**Background**

Crews who repair and extend optical fibre lines join glass fibres on poles, in pits and in vans. They need a small battery-powered core alignment fusion splicer: a machine that lines up the light-carrying cores of two fibres, welds them in an electric arc, tests the joint and shrinks a protective sleeve over it. We make optical field instruments and expect to sell 2,000 a year.

**Goals**

- Typical loss of 0.05 dB or less in like single-mode fibre.
- Every joint is pulled with 1.8 to 2.5 N before it is released.
- 80 splices with sleeves on one charge, at about three minutes each. The battery is changed without tools.
- A 60 mm sleeve is shrunk within a minute.
- The user sees both fibre ends on a screen, which keeps its angle when pressed with 2 N.
- The user changes worn electrodes with one hand tool.

**Constraints**

- Fibre: 125 µm cladding to IEC 60793-2-50, under 0.25 mm coating, 0.9 mm buffer, or 2 or 3 mm jacket. Coated fibre comes cleaved 8 to 16 mm long, buffered fibre 16 mm.
- Sleeves: 40 and 60 mm long, up to 4 mm across.
- Closed, no side over 145 mm. At most 1.5 kg with battery.
- A neck strap hooks on at two points, with up to 35 N upward on each.
- −10 to 50 °C, wind of 15 m/s, a drop of 1 m.
- The arc is dead before a 12 mm finger can reach it.
- Existing chargers give 12.6 V through a 5.5 × 2.1 mm plug. Data leaves by USB Mini-B.
- Factory cost of 900 euros or less. Tools must pay for themselves within two years.
- Only two of our fitters are trained in optical work.

# The design

**What 0.05 dB and 2 N ask for**

Light in single-mode fibre fills a spot of about 5.2 µm radius. A sideways error of 0.5 µm costs 4.34 × (0.5/5.2)² = 0.04 dB, so the cores must be placed within half a micron. Nothing in that path may have play. The pull test asks for the opposite: a soft, repeatable force of about 2 N along the fibre, with little friction.

Two trained fitters for 2,000 machines leave about an hour and a half of optical work each. Accuracy has to come from bores made in one set-up and from one gauge.

**Six cells set the footprint**

The 12.6 V charger means three lithium cells in series. A splice takes about 30 W for 40 s in the oven and 4 W for three minutes elsewhere, or 0.53 Wh. Three 18650 cells hold 29 Wh and would give about 46 splices at 85% use. Six hold 57.7 Wh and give about 92.

Five cells lie side by side and the sixth across their ends, in a pack 108 × 103 × 30 mm. Standing behind the machine, it would bring the 125 mm depth to 155 mm, over the limit. It therefore lies under everything and slides out to the right. A sprung latch on the left frees it, and a finger pushes it out through a window. The charge socket is in the pack, so a spare can charge outside the machine.

**Screen in front, oven behind**

The deck is full: the wind cover takes its front and middle, the sleeve oven its rear. A fixed screen has no place there. A 4.3 inch display hangs over the front wall and swings up 105°.

The cover could hinge at the rear, but would then open onto the oven. It hinges at the front and opens 133° toward the user.

Pressing the far edge of the glass with 2 N gives 2 × 0.0724 = 0.145 N m, and the monitor's weight adds about 0.04. One 0.12 N m friction hinge would slip, so there are two.

**One axis for each fibre**

Moving both fibres across two axes takes four drives. Only their relative position matters, so one fibre moves along one 45° axis and the other along the axis at right angles to it. That saves two motors, nuts and flexures, which serves the cost aim.

A slideway needs running clearance of several microns. Each groove stand instead rides on two parallel spring-steel leaves, 0.2 mm thick and 9 mm wide, with 14 mm free. The pair takes about 10 N/mm, so the 0.6 mm travel adds 6 N. A preload of 2 N would make 8 N, against the motor's 30. It isn't in the model yet: the leaves must be set 0.2 mm nearer the nut in their feet than in the stands. Leaves of 0.3 mm would add 20 N.

The stand also sinks by 3 × 0.6²/(5 × 14) = 0.015 mm over its travel. That error lies along the other stand's axis, which corrects it. A geared stepper turns an M3 × 0.5 screw through 100:1, so 0.5 µm is 36° at the rotor.

**Feeding and pulling with one spring**

Each fibre is clamped on a stage that feeds 3 mm along it. A nut pushes the stage inward and a spring pushes it back, which takes out backlash. When the nut withdraws, the same spring pulls the joint.

The spring is compressed 23.5 to 26.5 mm at 0.083 N/mm, so it gives 1.95 to 2.20 N. Its long compression keeps the force nearly level. The fibre runs 13 mm above the guide shafts: on plain bushes 10 mm long, 2 N would load each end with 2.6 N and cost about 0.8 N in friction. Ball bushings avoid that.

The clamp has a stepped V with a length for each of the four jackets, all on the fibre's axis. Fed in, the V for 0.25 mm coating runs from 9.5 to about 15 mm from the arc, and a 16 mm cleave would miss it. Slots let the clamp be set 4.5 mm outward, where it grips about 3.5 mm of coating.

**Two views and an arc**

Two microscopes look up at 45° from below, at right angles to each other, with their lamps in the cover. One camera with a mirror would be cheaper, but the mirror would stand near the arc and its deposits.

The electrodes lie level across the fibre, 2.4 mm apart. One screw frees each. Cold and thin air change an arc, so the generator holds a set current and reports it.

A magnet in the cover holds a Hall switch on. The cover's rear edge is 82.5 mm from its hinge and opens 12 mm at 8.4°. The magnet, 39.7 mm from the hinge, has then risen 5.8 mm. The switch must let go before that.

**An oven that grows**

The aluminium trough is 63 mm long and 6 mm wide inside. A 30 W film heats it to about 200 °C. Between its screws, 71 mm apart, it grows 71 × 23×10⁻⁶ × 180 = 0.29 mm, so it is slotted there. Body, lid and clamps are glass-filled PPS for the heat. A fan cools the trough through its own duct, away from the splice chamber.

**Tools that pay back in two years**

The deck carries hinge lugs, barrels, a rim and screw tabs, which would mean much milling, so it is die-cast in aluminium and then drilled. The shell and rear panel have one thickness and simple bends. Punched or laser-cut 1.5 mm aluminium sheet needs no blanking or bending die of its own. Steel there would add about 180 g.

Base, battery halves, cover and monitor shells are injection-moulded, with draft and even walls. The alignment base is a sawn extrusion, bored for both optical axes in one set-up. Feed stages, groove stands and nuts are milled, pins and microscope barrels turned, and leaves laser-cut. Shaped rubber parts are pressed; foam and flat rubber pads are die-cut.

Motors, ball bushings, bronze bushes, ceramic grooves, objectives, cameras, display, cells and arc generator are bought. All six motors are the same type.

**Assembly toward one gauge wire**

Flexures, microscopes and feed units are built first and fitted to the alignment base. Both ceramic grooves are bonded last, pressed to one gauge wire with the stands at mid travel. This sets the grooves to each other and leaves about ±0.3 mm of travel for the fibres.

Fan, oven and alignment unit go on the deck, then clamps, electrodes, cover and monitor. Latch, arc generator and main board go in the base and the shell over them. The deck's leads are plugged while it is held above the shell. Rear panel and strap fittings follow.

**Check against the brief**

- Loss: to be tested. The drive resolves the 0.5 µm it needs.
- Pull: 1.95 to 2.20 N by calculation; friction and spring tolerance to be tested. A spring 8% weak would fall below 1.8 N, so springs must be sorted by force.
- Charge: about 92 splices by calculation, to be tested. Battery change without tools: met.
- Sleeve within a minute: missed on a low battery. At 9 V the 12 V film gives 17 W, and 1,200 J take 71 s. It needs a lower resistance or a boosted supply, then a test.
- Screen under 2 N: about 0.19 of 0.24 N m by calculation, to be tested.
- Electrodes with one tool: met, one screw each.
- Fibre types and cleaves: met, with conditions. For 0.25 mm fibre cleaved over 11 mm, the user resets two screws on each clamp; whether 3.5 mm of coating then holds against the pull is to be tested. Jackets must be cut back to suit their V, which begins 24 mm from the arc for 2 mm cord and 29 mm for 3 mm.
- Sleeves: met, in a 63 mm trough. The oven's end clamps grip a 3 mm cord only lightly. That stays open: they need a recess for it, or a test that the joint stays straight.
- Size: met, 126 × 125 × 131 mm with the strap loops folded in.
- Mass: estimated at 1.3 kg, to be weighed.
- Strap: 35 N puts about 14 MPa in the bracket and at most 570 MPa in the spring-wire loop, against yields of about 220 MPa for zinc and 965 MPa for full-hard 301. Met by calculation, to be pull-tested.
- Temperature, wind and drop: to be tested. Foam pads close the fibre exits.
- Finger and arc: to be tested at the switch's release point.
- Charger and USB: the sockets are of the types asked for. The charge socket lies 2.1 mm inside the pack's wall, so the reach of the existing plugs is to be tested.
- Cost: not costed; parts and labour must be priced against 900 euros before release. Two alignment axes, one motor type and the sheet shell serve it.
- Tool payback: not costed; it needs tool prices and the saving per machine. Optical fitting time: to be tested on the first batch.

design.py (build123d, millimetres) builds the pieces and their assembly, and ends with product, the parts list, where each made piece names the folder of its shop programs. Its other words: bodies: what moves as one, the first standing still; joins: how the copies of a body hold; joints: a tree, each at 0 in the pose drawn; stops: copies that meet at the end of a range; couples: gears, screws, belts and cables; followers: pushed along until they touch; springs: their two ends; cables: drawn only; order: each copy with the way it comes from, and how far; show: about six seconds of the product at work; limbs: a latch, tab or flap that bends as part of its piece; yearly: how many are made in a year; spec: the ratings, loads, sizes and flows of such a product; tools: tool points with their payload; tolerances: datums, sizes and fits that matter, by piece. Part 1 of 3:

FILE: design.py
"""Compact core alignment fusion splicer. The fibre runs along x and the arc burns over the origin."""
from collections import namedtuple
from functools import cache
from math import copysign, cos, radians, sin, sqrt, tan

from build123d import *


# Body
HALF, FRONT, REAR, BEVEL = 58, -47, 64, 10
BASE_Z, ROOF_Z, SHELL_Z, SKIRT_Z, DECK_Z, FIBRE_Z = 4.5, 39.3, 42.5, 95.5, 99.5, 106
WALL, SHEET, SEAM_Y, SEAM_GAP, PANEL_HOLE_D, STRAP_HOLE_D = 2, 1.5, 42.5, 0.25, 3.4, 2.9
BODY_PLAN = [(HALF - BEVEL, FRONT, 4), (HALF, FRONT + BEVEL, 4), (HALF, REAR, 3)]
TOP_SCREW_Z, LOW_SCREW_Z, PANEL_SCREW_Y, FRONT_SCREW_X, STRAP_SCREW_Y = 92, 48.2, 48.5, 42, 10.3
RIB_YS, RIB_Z, RIB_L, RIB_W, RIB_H = [-28 + 9.7 * i for i in range(7)], 67.5, 28, 2, 0.3
VENT_PITCH, VENT_COUNT, VENT_L, VENT_W, VENT_Z = 5.5, 6, 12, 3, 80.5  # the fan's inlet
LEAD_HOLE_D, HARNESS_D, HARNESS_X = 5, 2, 9  # grommets, and the monitor's micro-coaxial harness
LIP_YS, LIP_Z = (-25, 14, 43.5), 44.8  # lips behind the shell's lower edges
USB_Y, USB_W, USB_LOW, USB_HIGH = 32, 14, 40.5, 46.3
FEET, FOOT_D = [(s * 48.5, y) for s in (1, -1) for y in (-33, 40)], 16

# Battery: the bay and the pack taper by the draft of the bay's core
BAY_LOW, BAY_HIGH, BAY_FRONT, BAY_REAR, BAY_END, TAPER = 7, 37.3, -43.3, 60.6, -55.5, tan(radians(0.5))
PACK_END, PACK_SEAM, PACK_WALL, PACK_PLAY, CHARGE_Y, CHARGE_W, CHARGE_H = -50, 21.5, 2, 0.25, 42, 14, 8.4
BAY_R, PACK_R = 1.4, 1.2  # the bay's inside corners, and the pack's edges that run in them
CELL_D, CELL_X, CELL_Y = 18.6, -44, 9  # six IEC 18650 cells in their wrap
# The latch's pivot lies below the face of its hook, so that a pull on the pack draws the hook in
LATCH, LATCH_W, LATCH_BACK, LATCH_SWING, LATCH_SPRING_X, CAP_Z = Vector(-53.6, 28, 34.3), 13.4, 6.3, 7.5, 15, 47
CAP_SCREWS = [(-45, LATCH.Y + s * 11) for s in (1, -1)]
CONTACT_Y, BOSS_Z = -2, 45.2
CONTACT_SCREWS = [(-52.3, CONTACT_Y + s * 9.5) for s in (1, -1)]
ARC_UNIT = (-4, 52.5)
ARC_UNIT_SCREWS = [(ARC_UNIT[0] + s * 19, ARC_UNIT[1]) for s in (1, -1)]
BOARD, BOARD_T = (-33, 56, -36, 41), 1.6
BOARD_SCREWS = [(-25, -24), (51, -32), (-18, 37), (51, 19)]
PLUGS = {"battery": (-26, -4), "heater": (-9, 36), "arc": (-27.5, 16), "fan": (16.5, 36), "monitor": (31.5, 36), "USB": (51.2, USB_Y),
         "camera 1": (43, -7), "camera 2": (43, 8.5), "backlights": (7.3, 17.2), "home 1": (16, 18.5), "home 2": (23, 18.5), "cover": (30, 18.5),
         **{f"motor {m}": (10.5 * (i - 1), -31.5) for i, m in enumerate((2, 5, 4, 3, 6, 1))}}

# Deck and wind cover, heights over the deck
COVER_AXIS, KNUCKLE_R, KNUCKLE_X, COVER_OPEN = (-54, 6), 5.3, 18.2, 133
RIM_Z, LEDGE_Z, CROWN_Z, CROWN_Y, CROWN_R, SWEEP_R, SPINE_X, SPINE_ANGLE = 0.8, 13, 30.4, 4, 108, 190, 7.5, 35.5
COVER_PLAN = [(26.5, -47.8, 4), (28.5, -36.5, 8), (41, -27.8, 20), (54.3, -22.3, 2.2), (54.3, 20, 3), (14, 28.5, 8)]
COVER_STEP = [(SPINE_X - 0.5, -70), (70, -70), (70, -14.5), (38, -23.8, 30), (17.5, -29.5, 5), (13, -38.5, 4), (SPINE_X - 0.5, -38.5, 1)]
BADGE_PLAN = [(10.5, -28, 2), (20, 0, 3), (11.5, 20.5, 3)]
STRIP_AT, STRIP_W, STRIP_L, GUARD_W = 15, 6.5, 16, 6.8
LUG_X, BARREL_X, MAGNET_AT = (18.6, 25), (16.45, 38), (47.5, 14.3)
COVER_MAGNETS = [(s * MAGNET_AT[0], t * MAGNET_AT[1]) for s, t in ((1, 1), (-1, 1), (-1, -1))]  # two hold, the last faces the sensor
EXIT_X, EXIT_Z, EXIT_ROOF, FOAM_T = 53.7, 3.8, 9.2, 3  # a 3 mm cord passes between two foam pads
LOOP_AT, LOOP_LEAN, LOOP_WIRE, LOOP_R = (1.8, 6.5), 14, 1.5, 2.5
LOOP_PATH = [(0.2, 0), (7.8, 0), (10.8, 4.8), (0, 11), (-10.8, 4.8), (-7.8, 0), (-0.2, 0)]

# Monitor: X across, Y up and Z toward the user, from its hinge
MONITOR_AXIS, MONITOR_OPEN, HINGE_X = (-54.5, 92), 105, 15.8
TORQUE_X, TORQUE_D, TORQUE_L, TORQUE_SHAFT, KNURL_BITE = 16, 6, 12, 3, 0.05  # torque hinges, whose housings grip their shafts
MONITOR_PLAN = [(55.3, -78.4, 3), (61.2, -71, 6), (61.2, -14, 6), (55.3, -6.5, 3)]
FACE_Z, WING_Z, CEILING_Z, SPLIT_Z, BACK_Z, MONITOR_WALL = 4.5, 3.3, 1.9, -2.5, -5, 1.5
GLASS_W, GLASS_H, GLASS_Y = 100, 61.4, -41.7
KEY_X, KEY_Y, KEY_PITCH, KEY_W, KEY_H, LAMP_Y, KEY_BOARD_Z = 56.3, -44, 13.5, 6, 9.4, 29.5, -2.2
KEYS = [KEY_PITCH * (i - 1.5) for i in range(4)]
KEY_WEB = 4.8  # joins the keys, clear of the bezel's inside radius
KEY_LEADS = [(s * 1.4, t * 2.3) for t in (1, -1) for s in (1, -1)]
KEY_PEGS = [(0, s * KEY_PITCH) for s in (1, -1)]
MONITOR_SCREWS, MONITOR_BOSS_Z = [(s * 55.3, y) for s in (1, -1) for y in (-10.9, -73.8)], -3.1

# Sleeve heater, from the middle of its trough on the deck
HEATER_Y, HEATER_X, HUMP_X, HEATER_FRONT, HEATER_REAR, SEAT_Z, HUMP_Z = 51, 56, 41.7, -8, 12.5, 15.5, 20.8
HEATER_AXIS, HEATER_PIN, LID_OPEN, FLAP_X, FLAP_OPEN = (10, 18.7), 2.5, 107, 48, 108
LID_WALL, SLOT_PITCH, SLOT_COUNT = 1.5, 2.2, 25
TROUGH_L, TROUGH_W, TROUGH_H, TROUGH_T, TROUGH_Z, TROUGH_SCREW = 63, 7, 6.5, 0.5, 12, 35.5  # for 60 mm sleeves
TROUGH_SLOT = (3, 2.4)  # lets the hot trough grow under its screws
HEATER_SCREWS, LID_MAGNET, FLAP_MAGNET_Y = [(s * FLAP_X, 4) for s in (1, -1)], (38.2, -5.1), -4.1
DOG_AT, DOG_D = (5.4, 17.5), 1.5  # the lid's dogs lift the clamps after 39 degrees, before the lever reaches the fibre
PAD_T, MAGNET_GAP, GLUE_PLAY = 1, 0.2, 0.03  # clamps shut on their pads, short of their magnets
FAN_Y, FAN_Z, HEATER_LEAD, COVER_LEAD = 52, -4.5, (-24, 52), (0, -41)
FAN_SCREWS = [(s * 8, FAN_Y + s * 8) for s in (1, -1)]
DUCT_X, DUCT_FRONT, DUCT_WALL, DUCT_SCREWS, FILTER_T = 18.2, 39.3, 1.2, [(20, 57), (-20, 57)], 2

# Alignment unit, from the arc. U and V are the two optical axes, which point down at 45 degrees
VEE = Plane((0, 0, 0), x_dir=(0, -1, -1), z_dir=(1, 0, 0))
U, V = VEE.x_dir, VEE.y_dir
VEE_IN, VEE_OUT, VEE_X, VEE_TOP = 26, 32, 18, DECK_Z - WALL - FIBRE_Z
DRIVE_X, MOTOR_EAR, GUIDE_AT, NUT_T, PITCH = 11.5, 7, 12.5, 5, 0.5
STAND_X, STAND_W, STAND_SEAT, LEAF_US, LEAF_T, LEAF_W, SLIT, SLIT_DEPTH = 6, 10, 7.4, (8.5, 16), 0.2, 9, 0.45, 4
STAND_PLAN = [(1.2, 5.3), (10.5, -4), (VEE_IN - NUT_T, -4), (VEE_IN - NUT_T, 6), (1.2, 6)]
FOOT_U, FOOT_V, FOOT_SCREWS, GUARD_ROD = (6.5, 18), 20, [(11.6, 2), (11.6, 8)], (13.45, 6.6, STAND_W / 2)
ALIGN_TRAVEL, FEED_TRAVEL, FOCUS_TRAVEL = 0.6, 3, 1
SCOPE_NOSE, SCOPE_END, SCOPE_D, BUSH_D, BUSH_L = 12, 49, 8, 10, 20
GROOVE_X, GROOVE_W, GROOVE_H = 5.5, 4, 5
GROOVE_TOP = GROOVE_H - STAND_SEAT / sqrt(2)
FRAME_X, FRAME_T, FRAME_Y, FRAME_Z, FEED_Z, ROD_Y, ROD_Z = (VEE_X, 40), 3, 25.5, (-26.5, VEE_TOP - 0.3), -22, 8.5, -13
STAGE_X, STAGE_Y, STAGE_Z, STAGE_RIM, LEG_X, LEG_Z, SPRING_BORE = (24, 37), 13, (-17.5, -4), 1, (28, 32), -26, 11
CLAMP_X, CLAMP_L, CLAMP_Y, CLAMP_T, CLAMP_LUG, CLAMP_AXIS, CLAMP_OPEN = 24.5, 24, 11.5, 4, (4, 6.2, 9.2), (8.5, 7), 109.5
CLAMP_SCREWS, CLAMP_MAGNET, CLAMP_PIN, CLAMP_GAP = [(10, 4.5), (10, -4.5)], (0, -6.5), 2.5, 2.5
CLAMP_SHIFT, CLAMP_SLOT, CLAMP_CHANNEL = 4.5, 2.4, 4  # slots: the clamp is set outward for 0.25 mm fibre with a cleave length over 11
CLAMP_LID_PLAN = [(-20, 1), (-18.5, -0.5), (-5.4, -0.5, 5.5), (-0.5, -2.2, 2), (2.2, -2.2, 2), (2.4, 2.2), (-20, 2.2, 0.6)]
JACKETS = [(0.25, -12), (0.9, -6), (2, 2.5), (3, 7.5)]  # each has a V of its own on the fibre's axis, which begins here
DECK_SCREWS = [(s * 9, t * 32.5) for s in (1, -1) for t in (1, -1)]
HOLDER_SCREWS, HOLDER_PEGS = ([(s * x, 23) for s in (1, -1)] for x in (13, 8))
HOLDER_NUT, HOLDER_NOSE, HOLDER_PLATE, HOLDER_TOP, POCKET_END = (8.7, 16.3), 10.5, (-4, -1.5), 2, 22.2
ELECTRODE_GAP, ELECTRODE_CAP, HV_LEAD_AT = 2.4, (16.2, 19.2), -11
HAIRPIN_T, HAIRPIN_BEND, HAIRPIN_R, HAIRPIN_LEGS, HAIRPIN_W = 0.15, 145, 0.5, (3.5, 3.2), 3.6  # the electrode's sprung contact
FRAME_SCREWS, FRAME_DOWELS = ([(s * y, z) for s in (1, -1)] for y, z in ((8.1, -32.9), (16.2, -24.8)))
CARRIER_X, CARRIER_Z, CARRIER_SCREW, LAMP_AT = 17, (7.5, 14), 13.5, 14
CARRIER_PLAN = [(11.3, CARRIER_Z[0], 0.4), (11.3, LAMP_AT * sqrt(2) - 11.3, 0.5), (LAMP_AT * sqrt(2) - CARRIER_Z[1], CARRIER_Z[1], 0.5)]

SUB, COMMON = Mode.SUBTRACT, Mode.INTERSECT
DOWN, UP, PLUS_X = Vector(0, 0, -1), Vector(0, 0, 1), Vector(1, 0, 0)
Bore = namedtuple("Bore", "at along d depth kind pitch thread sink", defaults=("drill", 0, 0, 0))


# ---- Sketches and features

def outline(points, grow=0, least=0.4):
    """A sketch through anticlockwise corners (x, y) or (x, y, radius), grown outward; no radius shrinks below the least."""
    corners = []
    for before, here, after in zip(points[-1:] + points[:-1], points, points[1:] + points[:1]):
        p, q, r = (Vector(*k[:2]) for k in (before, here, after))
        m, n = (q - p).normalized(), (r - q).normalized()
        radius = max(here[2] + copysign(1, m.cross(n).Z) * grow, least) if here[2:] and here[2] else 0
        corners.append((q + Vector(m.Y + n.Y, -m.X - n.X) * (grow / (1 + m.dot(n))), radius))
    face = Face(Wire.make_polygon([c for c, _ in corners]))
    for corner, radius in corners:
        if radius:
            face = face.fillet_2d(radius, [face.vertices().sort_by_distance(corner)[0]])
    return face


def flipped(points):
    return [(-p[0], *p[1:]) for p in reversed(points)]


def mirrored(half):
    return half + flipped(half)


def rect(x0, x1, y0, y1, r=0):
    (x0, x1), (y0, y1) = sorted((x0, x1)), sorted((y0, y1))
    return outline([(x0, y0, r), (x1, y0, r), (x1, y1, r), (x0, y1, r)])


def pad(w, h, r=0, at=(0, 0)):
    return rect(at[0] - w / 2, at[0] + w / 2, at[1] - h / 2, at[1] + h / 2, r)


def disc(d, at=(0, 0)):
    return Face(Wire.make_circle(d / 2, Plane((*at, 0))))


def prism(sketch, start, end, draft=0, on=Plane.XY, mode=Mode.ADD):
    """Extrudes a sketch from one height over a plane to another; its walls lean in by the draft."""
    solid = Solid.extrude(sketch, UP * abs(end - start))
    if draft:
        solid = solid.draft([f for f in solid.faces() if abs(f.normal_at().Z) < 0.5], Plane.XY, draft)
    solid = (solid if end > start else solid.mirror(Plane.XY)).moved(on.location * Pos(0, 0, start))
    if mode != Mode.PRIVATE:
        add(solid, mode=mode)
    return solid


def creases(solid, hollow=False):
    """The sharp edges of a solid that stand out, or those that lie in a hollow."""
    normals = {}
    for face in solid.faces():
        for edge in face.edges():
            normals.setdefault(edge, []).append(face.normal_at(edge @ 0.5))
    return ShapeList(edge for edge, n in normals.items()
                     if n[0].get_angle(n[-1]) > 10 and solid.is_inside(edge @ 0.5 + (n[0] - n[-1]).normalized() * 0.05) == hollow)


def turned(profile, mode=Mode.ADD):
    """Revolves corners (radius, z) about Z."""
    revolve(Face(Wire.make_polygon([(r, 0, z) for r, z in profile])), Axis.Z, mode=mode)


def boss(at, root, top, d=5.4, hole=1.8, depth=5.6):
    """A cored boss for a 2.2 mm thread-forming screw."""
    prism(disc(d, at), root, top, 1)
    prism(disc(hole, at), top, top + copysign(depth, root - top), 0.5, mode=SUB)


def drill(bores):
    """Drilled, reamed and tapped holes; a blind thread ends in its core hole and the drill's point."""
    for b in bores:
        on, core = Plane(b.at, z_dir=b.along), b.d - b.pitch
        prism(disc(b.d), -0.3, b.thread or b.depth, on=on, mode=SUB)
        if b.sink:
            add(Solid.make_cone(b.sink / 2 + 0.3, 0, b.sink / 2 + 0.3, on.offset(-0.3)), mode=SUB)
        if b.thread:
            prism(disc(core), 0, b.depth, on=on, mode=SUB)
            add(Solid.make_cone(core / 2, 0, 0.3 * core, on.offset(b.depth)), mode=SUB)


def turn(k):
    """The right-hand half (1) of the machine, or the same turned half round (2)."""
    return Rot(0, 0, 180 * (k - 1))


def way(k, vector):
    return Vector(vector).rotate(Axis.Z, 180 * (k - 1))


def uvx(u, v, x):
    return U * u + V * v + PLUS_X * x


def wall_screws(z, side_ys):
    """Place and inward direction of the screws through the body's walls at one height."""
    return ([(Vector(s * HALF, y, z), Vector(-s, 0, 0)) for y in side_ys for s in (1, -1)]
            + [(Vector(s * FRONT_SCREW_X, FRONT, z), Vector(0, 1, 0)) for s in (1, -1)])


LOW_SCREWS = wall_screws(LOW_SCREW_Z, [PANEL_SCREW_Y])
TOP_SCREWS = wall_screws(TOP_SCREW_Z, [PANEL_SCREW_Y])
STRAP_SCREWS = wall_screws(TOP_SCREW_Z, [STRAP_SCREW_Y, -STRAP_SCREW_Y])[:4]


def tab(at, inward, width, thickness):
    """The plan of a screw tab behind the wall."""
    middle = at + inward * (SHEET + thickness / 2 - 0.03)
    return pad(*((thickness, width) if inward.X else (width, thickness)), 1, (middle.X, middle.Y))


# ---- Base and battery

def bay_side(play, end):
    """The bay seen from the front."""
    lean = TAPER * (HALF - end)
    return outline([(end, BAY_LOW + play + lean), (HALF + 10, BAY_LOW + play - 10 * TAPER),
                    (HALF + 10, BAY_HIGH - play + 10 * TAPER), (end, BAY_HIGH - play - lean)])


@cache
def bay():
    lean = TAPER * (HALF - BAY_END)
    with BuildPart() as room:
        prism(bay_side(0, BAY_END), -70, 70, on=Plane.XZ)
        prism(outline([(BAY_END, -35.5), (BAY_END + 7, BAY_FRONT + lean), (HALF + 10, BAY_FRONT - 10 * TAPER),
                       (HALF + 10, BAY_REAR + 10 * TAPER), (BAY_END, BAY_REAR - lean)]), 0, 50, mode=COMMON)
        fillet(room.edges().filter_by_position(Axis.X, BAY_END - 1, HALF), BAY_R)
    return room.part


BASE_BORES = [Bore(at + inward * SHEET, inward, 3.95, 5) for at, inward in LOW_SCREWS]
LATCH_NOTCH, LATCH_NOTCH_Z = rect(-HALF - 2, LATCH.X + 25, LATCH.Y - 7.1, LATCH.Y + 7.1), LATCH.Z - 15
LATCH_SEAT, LATCH_SEAT_Z = pad(3.3, 20, at=(LATCH.X, LATCH.Y)), LATCH.Z - 1.55
USB_NOTCH = pad(8, USB_W, at=(HALF - 1, USB_Y))


def finger_window():
    """A finger pushes the released pack out from behind."""
    return prism(pad(18, 18, 4, (-20, PACK_SEAM)), BAY_END, -HALF - 1, 3, Plane.YZ, Mode.PRIVATE)


def make_base(bores=BASE_BORES):
    with BuildPart() as base:
        prism(outline(mirrored(BODY_PLAN)), SHELL_Z, BASE_Z, 0.5)
        fillet(base.faces().sort_by(Axis.Z)[0].edges(), 1)
        prism(outline(mirrored(BODY_PLAN), -WALL, 1.2), SHELL_Z, ROOF_Z, 1, mode=SUB)
        fillet(creases(base.part, hollow=True), WALL / 2)
        for at, inward in LOW_SCREWS:
            prism(tab(at, inward, 9, 4.4), ROOF_Z, LOW_SCREW_Z + 4.3, 0.5)
        for at, inward in wall_screws(LIP_Z, LIP_YS)[:-2]:
            prism(tab(at + inward * 0.05, inward, 7, 2.2), ROOF_Z, LIP_Z, 0.5)
        for at in BOARD_SCREWS + ARC_UNIT_SCREWS + CONTACT_SCREWS:
            boss(at, ROOF_Z, BOSS_Z)
        for at in CAP_SCREWS:
            boss(at, ROOF_Z, CAP_Z)
        add([bay(), finger_window()], mode=SUB)
        prism(rect(LATCH.Y - 12, LATCH.Y + 12, LATCH.Z - 4, ROOF_Z - 1), BAY_END, PACK_END - 0.3, 1, Plane.YZ)  # bears the latch
        for y in (-33, 48):  # stops for the pack
            prism(disc(3, (y, PACK_SEAM)), BAY_END, PACK_END, 2, Plane.YZ)
        prism(LATCH_NOTCH, SHELL_Z + 1, LATCH_NOTCH_Z, 0.5, mode=SUB)
        prism(LATCH_SEAT, ROOF_Z + 1, LATCH_SEAT_Z, 0.5, mode=SUB)
        prism(rect(BAY_END, PACK_END + 0.6, CONTACT_Y - 6.3, CONTACT_Y + 6.3, 0.5), ROOF_Z + 1, BAY_HIGH - 2, 1, mode=SUB)
        prism(USB_NOTCH, USB_LOW, SHELL_Z, mode=SUB)
        prism(outline([(HALF + 2, -13.5), (HALF + 2, 21), (HALF - 15, 14, 6), (HALF - 15, -6.5, 6)]), BASE_Z, BAY_LOW + 1, 1, mode=SUB)  # finger notch
        drill(bores)
    return base.part


@cache
def pack_half(side, inset=0):
    """The pack above (1) or below (-1) its seam."""
    front, rear, lean = BAY_FRONT + PACK_PLAY, BAY_REAR - PACK_PLAY, TAPER * (HALF - PACK_END)
    plan = [(HALF - 6.2, front, 1.5), (HALF - 0.2, FRONT + BEVEL, 3), (HALF - 0.2, rear, 1.5), (PACK_END, rear - lean, 3), (PACK_END, front + lean, 4)]
    with BuildPart() as half:
        prism(outline(plan, -inset, 1.3), PACK_SEAM, PACK_SEAM + 17 * side, 0.6)
        prism(bay_side(PACK_PLAY + inset, BAY_END), -70, 70, on=Plane.XZ, mode=COMMON)
        fillet(half.faces().sort_by(Axis.Z)[-1 if side > 0 else 0].edges(), PACK_WALL / 2 if inset else PACK_R)
    return half.part


CELL_ROW = pad(5 * CELL_D, CELL_D, CELL_D / 2 - 0.1, (CELL_Y, PACK_SEAM))
# Ribs (x0, x1, y0, y1) that stop the cells endwise, and back the contact block and the socket
PACK_STOPS = [*[(PACK_END + 1.2, CELL_X - 0.05, y - 0.6, y + 0.6) for y in (CELL_Y + i * CELL_D for i in (-2, 1, 2))],
              *[(CELL_X + 84.4, HALF - 1.4, y - 0.6, y + 0.6) for y in (-25, -5, 15)],
              *[(PACK_END + 4.05, CELL_X - 0.05, CONTACT_Y + s * 3, CONTACT_Y + s * 9) for s in (1, -1)],
              (HALF - 15.8, HALF - 14.35, CHARGE_Y - 6, BAY_REAR - 1.8), (HALF - 15.5, HALF - 12, CHARGE_Y - 5.8, CHARGE_Y - 4.55),
              (HALF - 15.5, HALF - 3, CHARGE_Y + 4.55, CHARGE_Y + 5.8)]
NAIL_FLOOR = rect(HALF - 3.9, HALF - 1.4, CHARGE_Y + 4.55, CHARGE_Y + 9)  # behind the nail notch of the charge flap

def pack_shell(side):
    """What both halves have: wall, cradles for the cells, and seats for the contact block and the socket."""
    add(pack_half(side))
    add(pack_half(side, PACK_WALL), mode=SUB)
    root, crest = PACK_SEAM + (14 if side > 0 else -12.6), PACK_SEAM + 1.5 * side
    for x in (-30, 8):
        prism(rect(x - 0.7, x + 0.7, BAY_FRONT + 2, BAY_REAR - 2), root, crest, 0.5)
        prism(CELL_ROW, x - 1, x + 1, on=Plane.YZ, mode=SUB)
    prism(pad(1.2, 86, at=(CELL_X + 75, CELL_Y)), root, PACK_SEAM + side * CELL_D / 2, 0.5)
    prism(rect(CELL_X + 66.05, CELL_X + 67.3, 30, BAY_REAR - 1.8), root, PACK_SEAM + side * 3.05, 0.5)
    prism(pad(7, 1.4, at=(50, CHARGE_Y)), root + 0.2 * side, PACK_SEAM + side * 4.5, 0.5)
    for plan in PACK_STOPS:
        prism(rect(*plan), root + 0.2 * side, crest, 0.5)
    prism(NAIL_FLOOR, root + 0.2 * side, PACK_SEAM, 0.5)


def pack_windows():
    return [prism(pad(CHARGE_W, CHARGE_H, 1, (CHARGE_Y, PACK_SEAM)), HALF - 2.4, HALF + 1, on=Plane.YZ, mode=Mode.PRIVATE),
            prism(pad(12.1, 6.1, at=(CONTACT_Y, PACK_SEAM)), PACK_END - 1, PACK_END + 2.4, on=Plane.YZ, mode=Mode.PRIVATE)]


def pack_step(inset):
    return pack_half(1, inset).faces().sort_by(Axis.Z)[0].moved(Pos(0, 0, -PACK_SEAM))


def make_pack_bottom():
    with BuildPart() as shell:
        pack_shell(-1)
        prism(pad(1.6, 22, 0.7, (HALF - 6, 3.8)), BAY_LOW + 1, BASE_Z + 0.8, 3)  # to pull it by
        prism(pack_step(1), PACK_SEAM, PACK_SEAM + 1.2)  # tongue
        prism(pack_step(PACK_WALL), PACK_SEAM, PACK_SEAM + 1.2, mode=SUB)
        prism(NAIL_FLOOR, PACK_SEAM - 1, PACK_SEAM + 1.2, 3)
        add(pack_windows(), mode=SUB)
    return shell.part


def make_pack_top():
    notch = (LATCH.X + 22.1, LATCH.Y)
    with BuildPart() as shell:
        pack_shell(1)
        prism(pack_step(0.95), PACK_SEAM, PACK_SEAM + 1.3, mode=SUB)
        prism(pad(10, 18.5, 2, notch), 35.5, 32.3, 1)
        prism(pad(6.6, 15, 0.5, notch), 37, 34, mode=SUB)  # for the latch
        add(pack_windows(), mode=SUB)
    return shell.part


def make_latch():
    profile = [(-4.2, -14), (-1.8, -14), (-1.8, -4.5, 1), (2, -1.5, 1), (2, 3.3, 1), (19.1, 3.3), (19.1, 0.1), (20.1, 0.1), (24.1, 3.3),
               (24.1, ROOF_Z - LATCH.Z), (28, ROOF_Z - LATCH.Z), (28, 6.8), (22, 6.8), (21, LATCH_BACK), (-4.2, LATCH_BACK, 1)]
    with BuildPart() as latch:
        prism(outline(profile), 0, LATCH_W / 2, 0.5)
        prism(disc(3), 0, LATCH_W / 2 + 3)
        mirror(about=Plane.XY)
    return latch.part


def make_latch_cap():
    drop = CAP_Z - LATCH.Z
    with BuildPart() as cap:
        prism(rect(-2, 19, -14, 14, 2), 0, 1.8, 1)
        for s in (1, -1):
            prism(pad(3, 2.4, 0.5, (0, s * 8.5)), 0, 1.6 - drop, 0.5)
        prism(disc(2.6, (LATCH_SPRING_X, 0)), 0, 8.5 - drop, 1)
        with Locations(*[(x - LATCH.X, y - LATCH.Y, 1.8) for x, y in CAP_SCREWS]):
            Hole(1.2)
    return cap.part


def tether(inner, outer, length):
    """A leg that slides between the socket and the window's edge, until its hook meets the wall."""
    prism(outline([(-inner, -0.6), (-outer, -0.6), (-outer, 1.4 - length), (-outer - 1, 1.4 - length), (-outer - 0.2, -length), (-inner, -length)]), -1.4, 0.6, on=Plane.XZ)


def make_usb_flap():
    with BuildPart() as flap:
        prism(pad(USB_W + 0.2, USB_HIGH - USB_LOW, 1.5), -0.6, 0.7)
        fillet(flap.faces().sort_by(Axis.Z)[-1].edges(), 0.4)
        for s in (1, -1):  # barbed lugs beside the socket
            prism(rect(s * 4.4, s * (USB_W / 2 + 0.1), -0.6, 1.4), -0.6, -SHEET - 0.05)
            prism(rect(s * 4.4, s * (USB_W / 2 + 0.5), -0.6, 1.4), -SHEET - 0.05, -2.6)
        tether(4.4, USB_W / 2 - 0.1, 9)
    return flap.part


FLAP_LIP = 0.9


def make_charge_flap():
    """A nail gets under the lip at its rear end."""
    with BuildPart() as flap:
        prism(rect(-CHARGE_W / 2, CHARGE_W / 2 - 1.6, -CHARGE_H / 2, CHARGE_H / 2, 1), -FLAP_LIP, 0.4)
        prism(rect(-CHARGE_W / 2, 3.6, -CHARGE_H / 2, CHARGE_H / 2, 1), -FLAP_LIP, -2)
        prism(pad(10, 0.8, 0.3, (-0.8, 0)), 0.4, 0, mode=SUB)
        prism(disc(6.1), -2, -4.5)
        prism(disc(3), -4.5, -2, mode=SUB)
        tether(4.7, CHARGE_W / 2 - 0.1, 11)
    return flap.part


# ---- Shell, rear panel and strap fittings

def wall_band(y0, y1):
    prism(outline(mirrored(BODY_PLAN)), SHELL_Z, SKIRT_Z)
    prism(outline(mirrored(BODY_PLAN), -SHEET), SHELL_Z, SKIRT_Z, mode=SUB)
    prism(rect(-70, 70, y0, y1), 0, 100, mode=COMMON)
    drill([Bore(at, inward, PANEL_HOLE_D, SHEET) for at, inward in LOW_SCREWS + TOP_SCREWS])


def make_shell():
    with BuildPart() as shell:
        wall_band(FRONT - 1, SEAM_Y - SEAM_GAP)
        drill([Bore(at, inward, STRAP_HOLE_D, SHEET) for at, inward in STRAP_SCREWS])
        for s in (1, -1):
            for y in RIB_YS:
                on, rib = Plane((s * HALF, y, RIB_Z), (0, 0, 1), (-s, 0, 0)), pad(RIB_L + 2 * RIB_H, RIB_W + 2 * RIB_H, 0.9 + RIB_H)
                prism(rib, SHEET, SHEET + RIB_H, 45, on)
                prism(rib, 0, RIB_H, 45, on, SUB)
        prism(rect(USB_Y - USB_W / 2, USB_Y + USB_W / 2, USB_LOW, USB_HIGH, 1.5), HALF - 3, HALF + 1, on=Plane.YZ, mode=SUB)
        drill([Bore((HARNESS_X, FRONT, MONITOR_AXIS[1]), (0, 1, 0), LEAD_HOLE_D, SHEET)])
        prism(pad(HARNESS_D + 0.2, 6, at=(HARNESS_X, FRONT)), MONITOR_AXIS[1], SKIRT_Z, mode=SUB)  # the harness is laid in from above
    return shell.part


def make_rear_panel():
    with BuildPart() as panel:
        wall_band(SEAM_Y + SEAM_GAP, REAR + 1)
        with BuildSketch(Plane.XZ.offset(-REAR)):
            with Locations((0, VENT_Z)), GridLocations(VENT_PITCH, 0, VENT_COUNT, 1):
                SlotOverall(VENT_L, VENT_W, rotation=90)
        extrude(amount=SHEET, mode=SUB)
    return panel.part


def make_strap_bracket():
    top = SKIRT_Z - TOP_SCREW_Z - 0.1
    with BuildPart() as bracket:
        prism(outline([(0, -8.8, 0.8), (5.8, -3.9, 0.5), (14.3, -3.9, 0.8), (14.3, top, 0.8), (-14.3, top, 0.8), (-14.3, -3.9, 0.8), (-5.8, -3.9, 0.5)]), 0, 5, 1.5)
        prism(outline([(top - 1, 0.95), (5, 0.95), (5.1, 3.2, 1), (8.1, 3.2, 1),
                       (8.3, -0.8), (10.7, -0.8), (10.5, 5, 2), (top - 1, 5)]), -6, 6, on=Plane.YZ)
        for s in (1, -1):  # draft on the tongue
            prism(outline([(s * 6, -1), (s * 7, -1), (s * 7, 6), (s * 5.8, 6)][::s]), -12, -top + 0.14, on=Plane.XZ, mode=SUB)
            prism(disc(5.4, (s * STRAP_SCREW_Y, 0)), 5, 2.8, 2, mode=SUB)
            prism(disc(STRAP_HOLE_D, (s * STRAP_SCREW_Y, 0)), 0, 2.8, mode=SUB)
        prism(outline([(0, -6, 1), (5.5, -1.6, 1), (5.5, 1.6, 1), (-5.5, 1.6, 1), (-5.5, -1.6, 1)]), 0, 3, 3, mode=SUB)  # cored
    return bracket.part


def make_strap_loop():
    with BuildPart() as loop:
        with BuildLine() as path:
            FilletPolyline(*LOOP_PATH, radius=LOOP_R)
        with BuildSketch(Plane(path.line @ 0, z_dir=path.line % 0)):
            Circle(LOOP_WIRE / 2)
        sweep()
    return loop.part


# ---- Deck and wind cover

BARREL_AXIS = (MONITOR_AXIS[0], MONITOR_AXIS[1] - DECK_Z)
DECK_BORES = [
    *[Bore(at + inward * SHEET + DOWN * DECK_Z, inward, 3, 6, "tap", 0.5) for at, inward in TOP_SCREWS],
    *[Bore(at + inward * SHEET + DOWN * DECK_Z, inward, 2.5, 6, "tap", 0.45) for at, inward in STRAP_SCREWS],
    *[Bore((s * LUG_X[1], *COVER_AXIS), (-s, 0, 0), 4, 8, "tap", 0.5, sink=6.8) for s in (1, -1)],
    *[Bore((s * (TORQUE_X + TORQUE_L), *BARREL_AXIS), (-s, 0, 0), TORQUE_D - KNURL_BITE, TORQUE_L + 1, "ream") for s in (1, -1)],
    *[Bore((*at, FAN_Z), UP, 2, 6, "tap", 0.4) for at in FAN_SCREWS],
    *[Bore((*at, 0), DOWN, 2.9, 3) for at in DECK_SCREWS],
    *[Bore((x, y + HEATER_Y, 0), DOWN, 2.4, 3) for x, y in HEATER_SCREWS],
    *[Bore((*at, 0), DOWN, 2.4, 3) for at in DUCT_SCREWS],
    *[Bore((*at, 0), DOWN, 4.1, 5) for at in COVER_MAGNETS]]
EXIT_MOUND = [(13, RIM_Z - 1), (6, EXIT_Z, 1)]


def barrel_bore(s):
    """Cored for the cap and, further in, for the seat of the torque hinge."""
    step = s * (TORQUE_X + TORQUE_L)
    return (prism(disc(7.6, BARREL_AXIS), s * BARREL_X[1], step, 1.3, Plane.YZ, Mode.PRIVATE)
            + prism(disc(TORQUE_D - 0.8, BARREL_AXIS), step, s * (BARREL_X[0] + 2), 1.3, Plane.YZ, Mode.PRIVATE))


def make_deck(bores=DECK_BORES):
    skirt, (ay, az), (cy, cz) = SKIRT_Z - DECK_Z, BARREL_AXIS, COVER_AXIS
    with BuildPart() as deck:
        prism(outline(mirrored(BODY_PLAN), 0.8), skirt, 0, 3)
        diagonal = Plane((29, -47.5, 0), (sin(radians(50)), -cos(radians(50)), 0), (-cos(radians(50)), -sin(radians(50)), 0))
        prism(outline([(0, 1), (0.2, -0.7), (2, -0.7), (9, -2.4), (30, -2.4), (30, 1)]), -60, 20, on=diagonal, mode=SUB)  # stepped corner
        prism(outline(mirrored([(24, FRONT + 1.7, 2), (HALF - 1.7, -7, 2), (HALF - 1.7, REAR - 1.7, 2)])), skirt, -WALL, 5, mode=SUB)
        prism(outline(mirrored(COVER_PLAN), 1.2) & outline(mirrored(BODY_PLAN), 0.3), -WALL, RIM_Z)
        prism(outline(mirrored(COVER_PLAN), -2.4), 0, RIM_Z, mode=SUB)
        prism(outline(mirrored(EXIT_MOUND)), 51.8, 56, on=Plane.YZ)  # fibre exit
        for x0, x1, x2 in ((51, 51.8, 52.1), (57, 56, 55.7)):
            prism(outline([(x0, RIM_Z), (x1, RIM_Z), (x2, 5.5), (x0, 5.5)][::1 if x2 > x0 else -1]), -14, 14, on=Plane.XZ, mode=SUB)
        for at, inward in TOP_SCREWS[::2] + STRAP_SCREWS[::2]:
            prism(tab(at, inward, 8, 4.2), skirt + (0.5 if inward.Y else 2.5), TOP_SCREW_Z - DECK_Z - 3.8, 1.5)
        with BuildPart() as barrel:
            prism(outline([(ay - 5.4, az - 5.4, 5.3), (ay + 5.4, az - 5.4, 5.3), (ay + 5.6, skirt), (FRONT + 1, skirt), (FRONT + 1, -1.2),
                           (ay - 3.6, -1.8, 1), (ay - 5.4, az + 1.5, 4)]), BARREL_X[0] - 1, BARREL_X[1], on=Plane.YZ)
            prism(outline([(BARREL_X[0] + 0.15, -14), (BARREL_X[1] + 1, -14), (BARREL_X[1] + 1, 0), (BARREL_X[0] - 0.1, 0)]), 40, 70, on=Plane.XZ, mode=COMMON)
        with BuildPart() as lug:
            prism(rect(LUG_X[0] - 0.05, LUG_X[1] + 0.1, cy - 4.9, cy + 4.9, 0.5), -5, 13, 1.1)
            prism(outline([(cy - 4.9, -5), (cy + 4.9, -5), (cy + 4.5, cz + 5.8, 4.2), (cy - 4.5, cz + 5.8, 4.2)]), 0, 30, on=Plane.YZ, mode=COMMON)
        prism(outline([(cy - 4.7, -1.3), (cy - 3.8, -1.8), (FRONT + 1, -1.8), (FRONT + 1, 0), (cy - 4.7, 0)]), 0, LUG_X[0] + 1, on=Plane.YZ)  # stop bar for cover and monitor
        prism(rect(BARREL_X[0] + 0.05, LUG_X[0] + 1, cy - 4.7, cy), -5, -1.2)
        add(barrel_bore(1), mode=SUB)
        split(bisect_by=Plane.YZ)
        mirror(about=Plane.YZ)
        for at in FAN_SCREWS:
            prism(disc(5.4, at), -WALL, FAN_Z, 3)
        prism(disc(20, (0, FAN_Y)), -WALL, FAN_Z, 3)  # the fan seals on this collar
        prism(disc(17, (0, FAN_Y)), FAN_Z, 0, 3, mode=SUB)
        # The alignment base and the feed frames shut these openings from below
        prism(pad(2 * VEE_X - 3, 52, 1), -WALL, 0, 3, mode=SUB)
        for s in (1, -1):
            prism(rect(s * (STAGE_X[0] - FEED_TRAVEL - 0.5), s * (STAGE_X[1] + 0.5), -STAGE_Y - 0.5, STAGE_Y + 0.5, 0.7), -WALL, 0, 3, mode=SUB)
        for at in (HEATER_LEAD, COVER_LEAD):
            prism(disc(LEAD_HOLE_D, at), -WALL, 0, 3, mode=SUB)
        drill(bores)
    return deck.part


DUCT_TOP, DUCT_LOW = DECK_Z - WALL, VENT_Z - VENT_L / 2 - 0.2 - DUCT_WALL


def duct_body(inset=0):
    """The duct's outside, or the room in it. Its floor drains to the vents, and its mouth leans by 3 degrees."""
    floor = outline([(DUCT_FRONT - 2, 82), (57, DUCT_LOW, 3), (70, DUCT_LOW), (70, DECK_Z + 5), (DUCT_FRONT - 2, DECK_Z + 5)], -inset)
    mouth = outline([(30, 60), (REAR - 2 - (DUCT_TOP - 60) * tan(radians(3)), 60), (REAR - 2, DUCT_TOP), (30, DUCT_TOP)])
    with BuildPart(mode=Mode.PRIVATE) as body:
        prism(rect(inset - DUCT_X, DUCT_X - inset, DUCT_FRONT + inset, 69, 2.5 - inset), DUCT_TOP, 70, 1)
        prism(floor, -20, 20, on=Plane.YZ, mode=COMMON)
        fillet(creases(body.part).filter_by_position(Axis.Z, 0, DUCT_TOP - 1).filter_by_position(Axis.Y, 0, 65), 1.5 * DUCT_WALL - inset)
        prism(mouth, -20, 20, on=Plane.YZ, mode=COMMON)
        if inset:
            prism(rect(DUCT_X - 2, DUCT_X + 0.3, FAN_Y - 5, FAN_Y - 3), DUCT_TOP, DUCT_TOP - 1.2, 5)  # for the fan's leads
    return body.part


def make_fan_duct():
    with BuildPart() as duct:
        add(duct_body())
        for at in DUCT_SCREWS:
            prism(disc(5.4, at), DUCT_TOP, DUCT_TOP - 7, 1)
            prism(disc(1.8, at), DUCT_TOP, DUCT_TOP - 5.6, 0.5, mode=SUB)
        add(duct_body(DUCT_WALL), mode=SUB)
    return duct.part


def make_air_filter():  # open-cell
    with BuildPart() as foam:
        prism(pad(2 * DUCT_X + 2, VENT_L + 2.4, 0.5), 0, FILTER_T)
    return foam.part


def crown(inset):
    """All under the cover's doubly curved top."""
    top, r = CROWN_Z - inset, CROWN_R - inset
    edge = top - r + sqrt(r * r - 60 * 60)
    with BuildPart() as dome:
        with BuildSketch(Plane.XZ.offset(-CROWN_Y)) as section:
            with BuildLine():
                ThreePointArc((-60, edge), (0, top), (60, edge))
                Polyline((60, edge), (60, -30), (-60, -30), (-60, edge))
            make_face()
        axis = Axis((0, CROWN_Y, CROWN_Z - SWEEP_R), (1, 0, 0))
        revolve(section.sketch.rotate(axis, -22), axis, 44)
    return dome.part


@cache
def cover_body(inset=0):
    """The cover's outside, or the room that lies so far inside it."""
    (y, z), r = COVER_AXIS, KNUCKLE_R
    tongue = KNUCKLE_X - 1.1 * inset
    heel = (y - r - 0.4, -6) if inset else (y - r, z - r, r - 0.05)
    with BuildPart() as body:
        prism(outline(mirrored([(tongue, -66), (tongue, COVER_PLAN[0][1])] + COVER_PLAN), -inset, WALL), RIM_Z - inset, 34, 1.5)
        add(crown(inset), mode=COMMON)
        prism(outline([heel, (50, heel[1]), (50, 40), (y + (40 - z - r) / tan(radians(SPINE_ANGLE)), 40), (y, z + r), (y - r, z + r, r - 0.05)], -inset),
              -70, 70, on=Plane.YZ, mode=COMMON)
        for step in (COVER_STEP, flipped(COVER_STEP)):
            prism(outline(step, inset), 34, LEDGE_Z - inset, 1.5, mode=SUB)
    return body.part


COVER_BORES = [Bore((s * KNUCKLE_X, *COVER_AXIS), (-s, 0, 0), 3.1, 5.5) for s in (1, -1)]
SPRING_SEAT_Z = 27
SPINE = Plane((0, COVER_AXIS[0], COVER_AXIS[1] + KNUCKLE_R), (1, 0, 0), (0, -sin(radians(SPINE_ANGLE)), cos(radians(SPINE_ANGLE))))
FIBRE_NOTCH = outline(mirrored([(13.4, 0), (6.3, 6.7, 1), (3.1, 6.7), (3, EXIT_ROOF)]))  # with a pocket for the upper pad


def make_cover(bores=COVER_BORES):
    (y, z), carrier_z = COVER_AXIS, FIBRE_Z - DECK_Z + CARRIER_Z[1]
    with BuildPart() as room:
        add(cover_body(WALL))
        fillet(creases(room.part).filter_by_position(Axis.Z, 0, CROWN_Z), WALL / 2)
        for s in (1, -1):  # seats for carrier, springs and magnets
            prism(disc(5.6, (s * CARRIER_SCREW, 0)), 31, carrier_z, 1, mode=SUB)
            prism(disc(5, (s * GROOVE_X, 0)), 30, SPRING_SEAT_Z, 3, mode=SUB)
            prism(disc(1.8, (s * CARRIER_SCREW, 0)), carrier_z, carrier_z + 7.1, 0.5)
        for at in COVER_MAGNETS:
            prism(disc(6.8, at), 20, RIM_Z + 0.1, 0.6, mode=SUB)
            prism(disc(4.15, at), RIM_Z + 0.1, 14, 0.6)
    with BuildPart() as badge:
        prism(outline(mirrored(BADGE_PLAN)), 31, 25, 10)
        add(crown(0.6), mode=SUB)
    with BuildPart() as cover:
        add(cover_body())
        fillet(cover.faces().sort_by(lambda f: f.bounding_box().max.Z)[-1].edges(), 1.2)
        inner = outline(mirrored(COVER_PLAN), -0.5).moved(Pos(0, 0, LEDGE_Z))
        ledge = cover.faces().filter_by(Plane.XY).filter_by_position(Axis.Z, LEDGE_Z - 0.1, LEDGE_Z + 0.1)
        fillet([e for e in ledge.edges() if abs(e.center().X) > KNUCKLE_X and not inner.is_inside(e @ 0.5)], 0.8)
        fillet(creases(cover.part, hollow=True).filter_by_position(Axis.Z, LEDGE_Z - 0.1, LEDGE_Z + 0.1), WALL / 2)
        for s in (1, -1):
            with BuildPart():  # opening stop
                prism(rect(s * 9.5, s * 13.5, y - 1.6, y + 12), z + 4.2, 16, 1.5)
                prism(outline([(y - 2, 9), (y + 13, 9), (y + 13, LEDGE_Z - 0.3), (y + 7, LEDGE_Z + 0.8), (y - 2, LEDGE_Z + 0.15)]), -20, 20, on=Plane.YZ, mode=COMMON)
            prism(rect(s * 53, s * 55.2, -6.6, 6.6, 0.5), 6.7, 11.5, 1.5)  # finger tab
            prism(FIBRE_NOTCH, s * 51.2, s * 57, on=Plane.YZ, mode=SUB)
        add(room.part, mode=SUB)
        add(badge.part, mode=SUB)
        prism(rect(-GUARD_W / 2 - 0.2, GUARD_W / 2 + 0.2, y - 8, y - 0.2), 12, 0, 0.6, mode=SUB)
        drill(bores)
    return cover.part


def make_cable_guard():
    with BuildPart() as guard:
        prism(disc(2 * KNUCKLE_R - 0.4), 0, GUARD_W / 2, 1)
        prism(disc(2 * KNUCKLE_R - 3.5), GUARD_W / 2, 0, 1, mode=SUB)
        prism(rect(-0.35, 8, -8, 8), GUARD_W / 2, 0, 0.7, mode=SUB)
        mirror(about=Plane.XY)
    return guard.part

def make_spine_strip():
    with BuildPart() as strip:
        prism(pad(STRIP_W, STRIP_L, 1), 0, 1.7, 15)
        with GridLocations(0, 3, 1, 5):
            prism(pad(2, 1.7, 0.5), 1.7, 0.9, 5, mode=SUB)
    return strip.part


# A pivot screw M4 x 0.5, as (radius, z) from the face of its lug
PIVOT_THREAD, DRIVER_SLOT, DRIVER_DEPTH = (-6, -2.2), 1, 0.7
PIVOT_PROFILE = [(0, -10.4), (1.2, -10.4), (1.5, -10.1), (1.5, -6.2), (2, PIVOT_THREAD[0]), (2, PIVOT_THREAD[1]), (1.65, PIVOT_THREAD[1]), (1.65, -1.4), (2, -1.4),
                 (3.3, -0.1), (3.3, 0.2), (3.1, 0.4), (0, 0.4)]


def make_cover_pivot():
    top = PIVOT_PROFILE[-1][1]
    with BuildPart() as pivot:
        turned(PIVOT_PROFILE)
        prism(pad(10, DRIVER_SLOT), top - DRIVER_DEPTH, top, mode=SUB)
    return pivot.part


def make_hinge_cap():
    with BuildPart() as cap:
        turned([(0, 0), (2.4, 0), (2.5, -4), (3.5, -4), (3.9, -3.3), (3.95, 0), (5.2, 0), (5.2, 1.3), (4.5, 2), (0, 2)])
    return cap.part


EXIT_PAD_PLAN = [(11.25, RIM_Z), (12.6, RIM_Z), (6.3, EXIT_Z + FOAM_T), (-6.3, EXIT_Z + FOAM_T), (-12.6, RIM_Z), (-11.25, RIM_Z), (-6, EXIT_Z), (6, EXIT_Z)]


def make_exit_pad():
    """A saddle on the deck's mound, which fills the cover's notch."""
    with BuildPart() as foam:
        prism(outline(EXIT_PAD_PLAN), 0, FOAM_T)
    return foam.part


def make_cover_pad():
    with BuildPart() as foam:
        prism(pad(3, 6, 0.5), 0, FOAM_T)
    return foam.part


# ---- Monitor

def make_bezel():
    plan = mirrored(MONITOR_PLAN)
    with BuildPart() as bezel:
        prism(outline(plan), SPLIT_Z, WING_Z, 2)
        fillet(bezel.faces().sort_by(Axis.Z)[-1].edges(), 0.8)
        prism(rect(-52.2, 52.2, plan[0][1] + 0.5, plan[3][1] - 0.5, 2.5), WING_Z - 0.8, FACE_Z, 25)  # a bevel blends the frame into the wings
        prism(outline(plan, -MONITOR_WALL), SPLIT_Z, CEILING_Z, 2, mode=SUB)
        fillet(bezel.edges().filter_by_position(Axis.Z, CEILING_Z - 0.1, CEILING_Z + 0.1), MONITOR_WALL / 2)
        for at in MONITOR_SCREWS:
            boss(at, CEILING_Z, MONITOR_BOSS_Z, 4.4, depth=5.1)
        prism(pad(GLASS_W + 0.4, GLASS_H + 0.4, 1, (0, GLASS_Y)), CEILING_Z, FACE_Z, mode=SUB)
        for x in (KEY_X, -KEY_X):
            for y in KEYS:
                prism(pad(KEY_W + 0.4, KEY_H + 0.4, 1.2, (x, KEY_Y + y)), CEILING_Z - 1, FACE_Z, mode=SUB)
            for s in (1, -1):  # key guards
                prism(pad(KEY_W, 1.2, 0.5, (x, KEY_Y + s * 26.6)), WING_Z, WING_Z + 0.8, 10)
            prism(pad(3.7, 2.3, 0.5, (x, KEY_Y + LAMP_Y)), CEILING_Z, FACE_Z, mode=SUB)
    return bezel.part


LEAD_WAY = rect(-4, 4, -11, -3, 1)
HARNESS_NOTCH, HARNESS_NOTCH_Z = rect(HARNESS_X - 1.6, HARNESS_X + 1.6, 0, 8), 2.6  # the harness enters here, and twists along the axis
BACK_BORES = [Bore((s * HINGE_X, 0, 0), (-s, 0, 0), TORQUE_SHAFT - KNURL_BITE, 7, "ream") for s in (1, -1)]


def make_monitor_back(bores=BACK_BORES):
    plan, floor, r = mirrored(MONITOR_PLAN), BACK_Z + MONITOR_WALL, KNUCKLE_R
    with BuildPart() as back:
        prism(outline(plan, -0.2), SPLIT_Z, BACK_Z, 8)
        prism(outline(plan, -MONITOR_WALL), SPLIT_Z, floor, 8, mode=SUB)
        with BuildPart():  # knuckle
            prism(outline([(-7.9, BACK_Z), (r, BACK_Z, 4.9), (r, r, 5.2), (-r, r, 5.2), (-r, SPLIT_Z), (-7.9, SPLIT_Z)]), -17, 17, on=Plane.YZ)
            prism(outline([(-6.3, SPLIT_Z), (0, SPLIT_Z), (0, 4.8), (-5.25, 4.8), (-6.2, 3)]), -17, 17, on=Plane.YZ)  # opening stop
            prism(outline(mirrored([(HINGE_X - 0.06, -6), (HINGE_X, 0), (HINGE_X - 0.06, 6)])), -10, 10, on=Plane.XZ, mode=COMMON)
        with BuildPart(mode=SUB):  # cored, with the cable's way in
            prism(pad(22.8, 7.2, 1), BACK_Z, 4, 1)
            prism(outline([(-4, -6), (4, -6), (4, 3.4, 3.6), (-4, 3.4, 3.6)]), -12, 12, on=Plane.YZ, mode=COMMON)
        prism(LEAD_WAY, BACK_Z, SPLIT_Z + 0.3, mode=SUB)
        prism(HARNESS_NOTCH, BACK_Z, HARNESS_NOTCH_Z, 1, mode=SUB)
        for at in MONITOR_SCREWS:
            prism(disc(4.4, at), floor, MONITOR_BOSS_Z)
            prism(disc(4.6, at), MONITOR_BOSS_Z, SPLIT_Z, mode=SUB)
            prism(disc(2.4, at), BACK_Z, MONITOR_BOSS_Z, mode=SUB)
        for s in (1, -1):  # seats of key boards and display, and the lower stops
            for y in KEYS:
                prism(pad(5.5, 1, at=(s * KEY_X, KEY_Y + y)), floor, KEY_BOARD_Z)
            for x, y in KEY_PEGS:
                prism(disc(2.8, (s * KEY_X + x, KEY_Y + y)), floor, KEY_BOARD_Z)
                prism(disc(1.4, (s * KEY_X + x, KEY_Y + y)), KEY_BOARD_Z, KEY_BOARD_Z + 0.9)
            prism(pad(1, 56, at=(s * 40, GLASS_Y)), floor, CEILING_Z - 3)
            prism(disc(2.5, (s * 30, -46)), BACK_Z, MONITOR_AXIS[0] - FRONT, 3)
            for x in (6, 9, 12, 14.9):  # ribs that carry the knuckle
                prism(rect(s * x - 0.8, s * x + 0.8, -44, -4.1, 0.5), BACK_Z + 0.4, BACK_Z - 2.2, 2)
            prism(rect(s * 6, s * 48, -8.7, -7.1, 0.5), BACK_Z + 0.4, BACK_Z - 2.1, 2)
        drill(bores)
    return back.part


def make_keypad():
    with BuildPart() as keypad:
        prism(pad(KEY_WEB, 54.2, 1.5), CEILING_Z - 0.6, CEILING_Z)
        with Locations(*[(0, y) for y in KEYS]):
            prism(pad(KEY_W, KEY_H, 1), CEILING_Z - 0.6, CEILING_Z)
            prism(pad(KEY_W, KEY_H, 1), CEILING_Z, FACE_Z + 0.1, 3)
            prism(disc(2.4), CEILING_Z - 0.6, KEY_BOARD_Z + 3.25)  # 0.2 over the switch
        for y in (-26.4, -KEY_PITCH, 0, KEY_PITCH, 26.4):  # legs
            prism(pad(3.2 if abs(y) > 20 else KEY_WEB, 1.2, at=(0, y)), CEILING_Z - 0.6, KEY_BOARD_Z + 0.9)
    return keypad.part


KEY_BOARD_PLAN = mirrored([(1.3, -27), (3.1, -25), (3.1, 28.2), (1.4, 30.5)])


def make_key_board():
    with BuildPart() as board:
        prism(outline(KEY_BOARD_PLAN), 0, 1)
        with Locations(*KEY_PEGS):
            Hole(0.75)
    return board.part


def make_lamp_lens():
    with BuildPart() as lens:
        prism(pad(3.6, 2.2, 0.5), 0, 3)
    return lens.part


# ---- Sleeve heater

WELL = pad(79.4, 10.8, 1)
HEATER_BORES = [Bore((s * HEATER_X, *HEATER_AXIS), (-s, 0, 0), HEATER_PIN + 0.15, 3) for s in (1, -1)]


def make_heater_body(bores=HEATER_BORES):
    with BuildPart() as body:
        prism(rect(-HEATER_X - 0.2, HEATER_X + 0.2, HEATER_FRONT, HEATER_REAR, 1), 0, 22.3, 0.6)
        for s in (1, -1):
            prism(rect(s * (HUMP_X - 0.1), s * 54.3, -12, 16), 23, SEAT_Z, 0.6, mode=SUB)
        prism(rect(-45, 45, 7.2, 16), 23, SEAT_Z, 0.6, mode=SUB)
        prism(pad(90, 40), HUMP_Z, 23, mode=SUB)
        prism(rect(-HEATER_X + 1.8, HEATER_X - 1.8, HEATER_FRONT + WALL, HEATER_REAR - WALL, 0.8), 0, SEAT_Z - 2.2, 0.6, mode=SUB)
        for s in (1, -1):  # ledges for the trough
            prism(rect(s * 32, s * HUMP_X, HEATER_FRONT + 1, 7), SEAT_Z - 2, TROUGH_Z - 2)
            boss((s * TROUGH_SCREW, 0), TROUGH_Z - 2, TROUGH_Z - 6.5, 5, depth=9.5)
        prism(WELL, HUMP_Z, TROUGH_Z, 0.6, mode=SUB)
        for s in (1, -1):
            magnet = (s * LID_MAGNET[0], LID_MAGNET[1])
            prism(disc(5, magnet), TROUGH_Z, HUMP_Z, 0.6)
            prism(disc(3.1, magnet), HUMP_Z, HUMP_Z - 2, mode=SUB)
            prism(disc(7, (s * FLAP_X, FLAP_MAGNET_Y)), SEAT_Z - 2, SEAT_Z - 4.4)
            prism(disc(5.1, (s * FLAP_X, FLAP_MAGNET_Y)), SEAT_Z, SEAT_Z - 3, mode=SUB)
            prism(rect(s * 36.7, s * 44, 2.8, 9), HUMP_Z, SEAT_Z, 1, mode=SUB)  # for the dog's arm
            prism(pad(6, 3.2, at=(s * 40.5, 0)), 23, SEAT_Z, 1, mode=SUB)  # fibre slots
            prism(rect(s * 54, s * 58, -1.8, 2.2), 23, SEAT_Z - 1, 1, mode=SUB)
        for at in HEATER_SCREWS:
            boss(at, SEAT_Z - 2, 0, depth=12)
        drill(bores)
    return body.part


@cache
def lid_body(inset=0):
    low = -3 if inset else 0
    with BuildPart() as body:
        prism(outline(mirrored([(HUMP_X, low), (HUMP_X - 0.1, 4, 3), (31, 11.3, 14)]), -inset), -12, 12, on=Plane.XZ)
        prism(outline([(-8.1, low), (7.3, low), (7.1, 11, 6), (-5.2, 11, 1.5), (-8, 4.2)], -inset, 1), -50, 50, on=Plane.YZ, mode=COMMON)
        if inset:
            fillet(creases(body.part).filter_by_position(Axis.Z, -1, 11), inset / 2)
    return body.part


def lid_room():
    with BuildPart(mode=Mode.PRIVATE) as room:
        add(lid_body(LID_WALL))
        split(bisect_by=Plane.XY)
        for s in (1, -1):  # seats of the magnets and roots of the knuckles
            prism(rect(s * (LID_MAGNET[0] - 2.6), s * 44, -10, LID_MAGNET[1] + 2.6, 1.5), 10, -1, 0.6, mode=SUB)
            prism(rect(s * 37, s * 44, 3.4, 10), 10, -1, 0.6, mode=SUB)
    return room.part


def lid_slots():
    """The row of vents in front and behind, which fans out at both ends."""
    row = [Pos(SLOT_PITCH * (i - SLOT_COUNT // 2), 7) for i in range(SLOT_COUNT)]
    fan = [Pos(s * x, z) * Rot(0, 0, -s * a) for s in (1, -1) for x, z, a in ((28.9, 6.7, 18), (31.3, 5.9, 36), (33.4, 4.6, 54))]
    return [prism(pad(1.05, 4).moved(place), s * 3, s * 12, on=Plane.XZ, mode=Mode.PRIVATE) for place in row + fan for s in (1, -1)]


LID_AXIS = (HEATER_AXIS[0], HEATER_AXIS[1] - HUMP_Z)
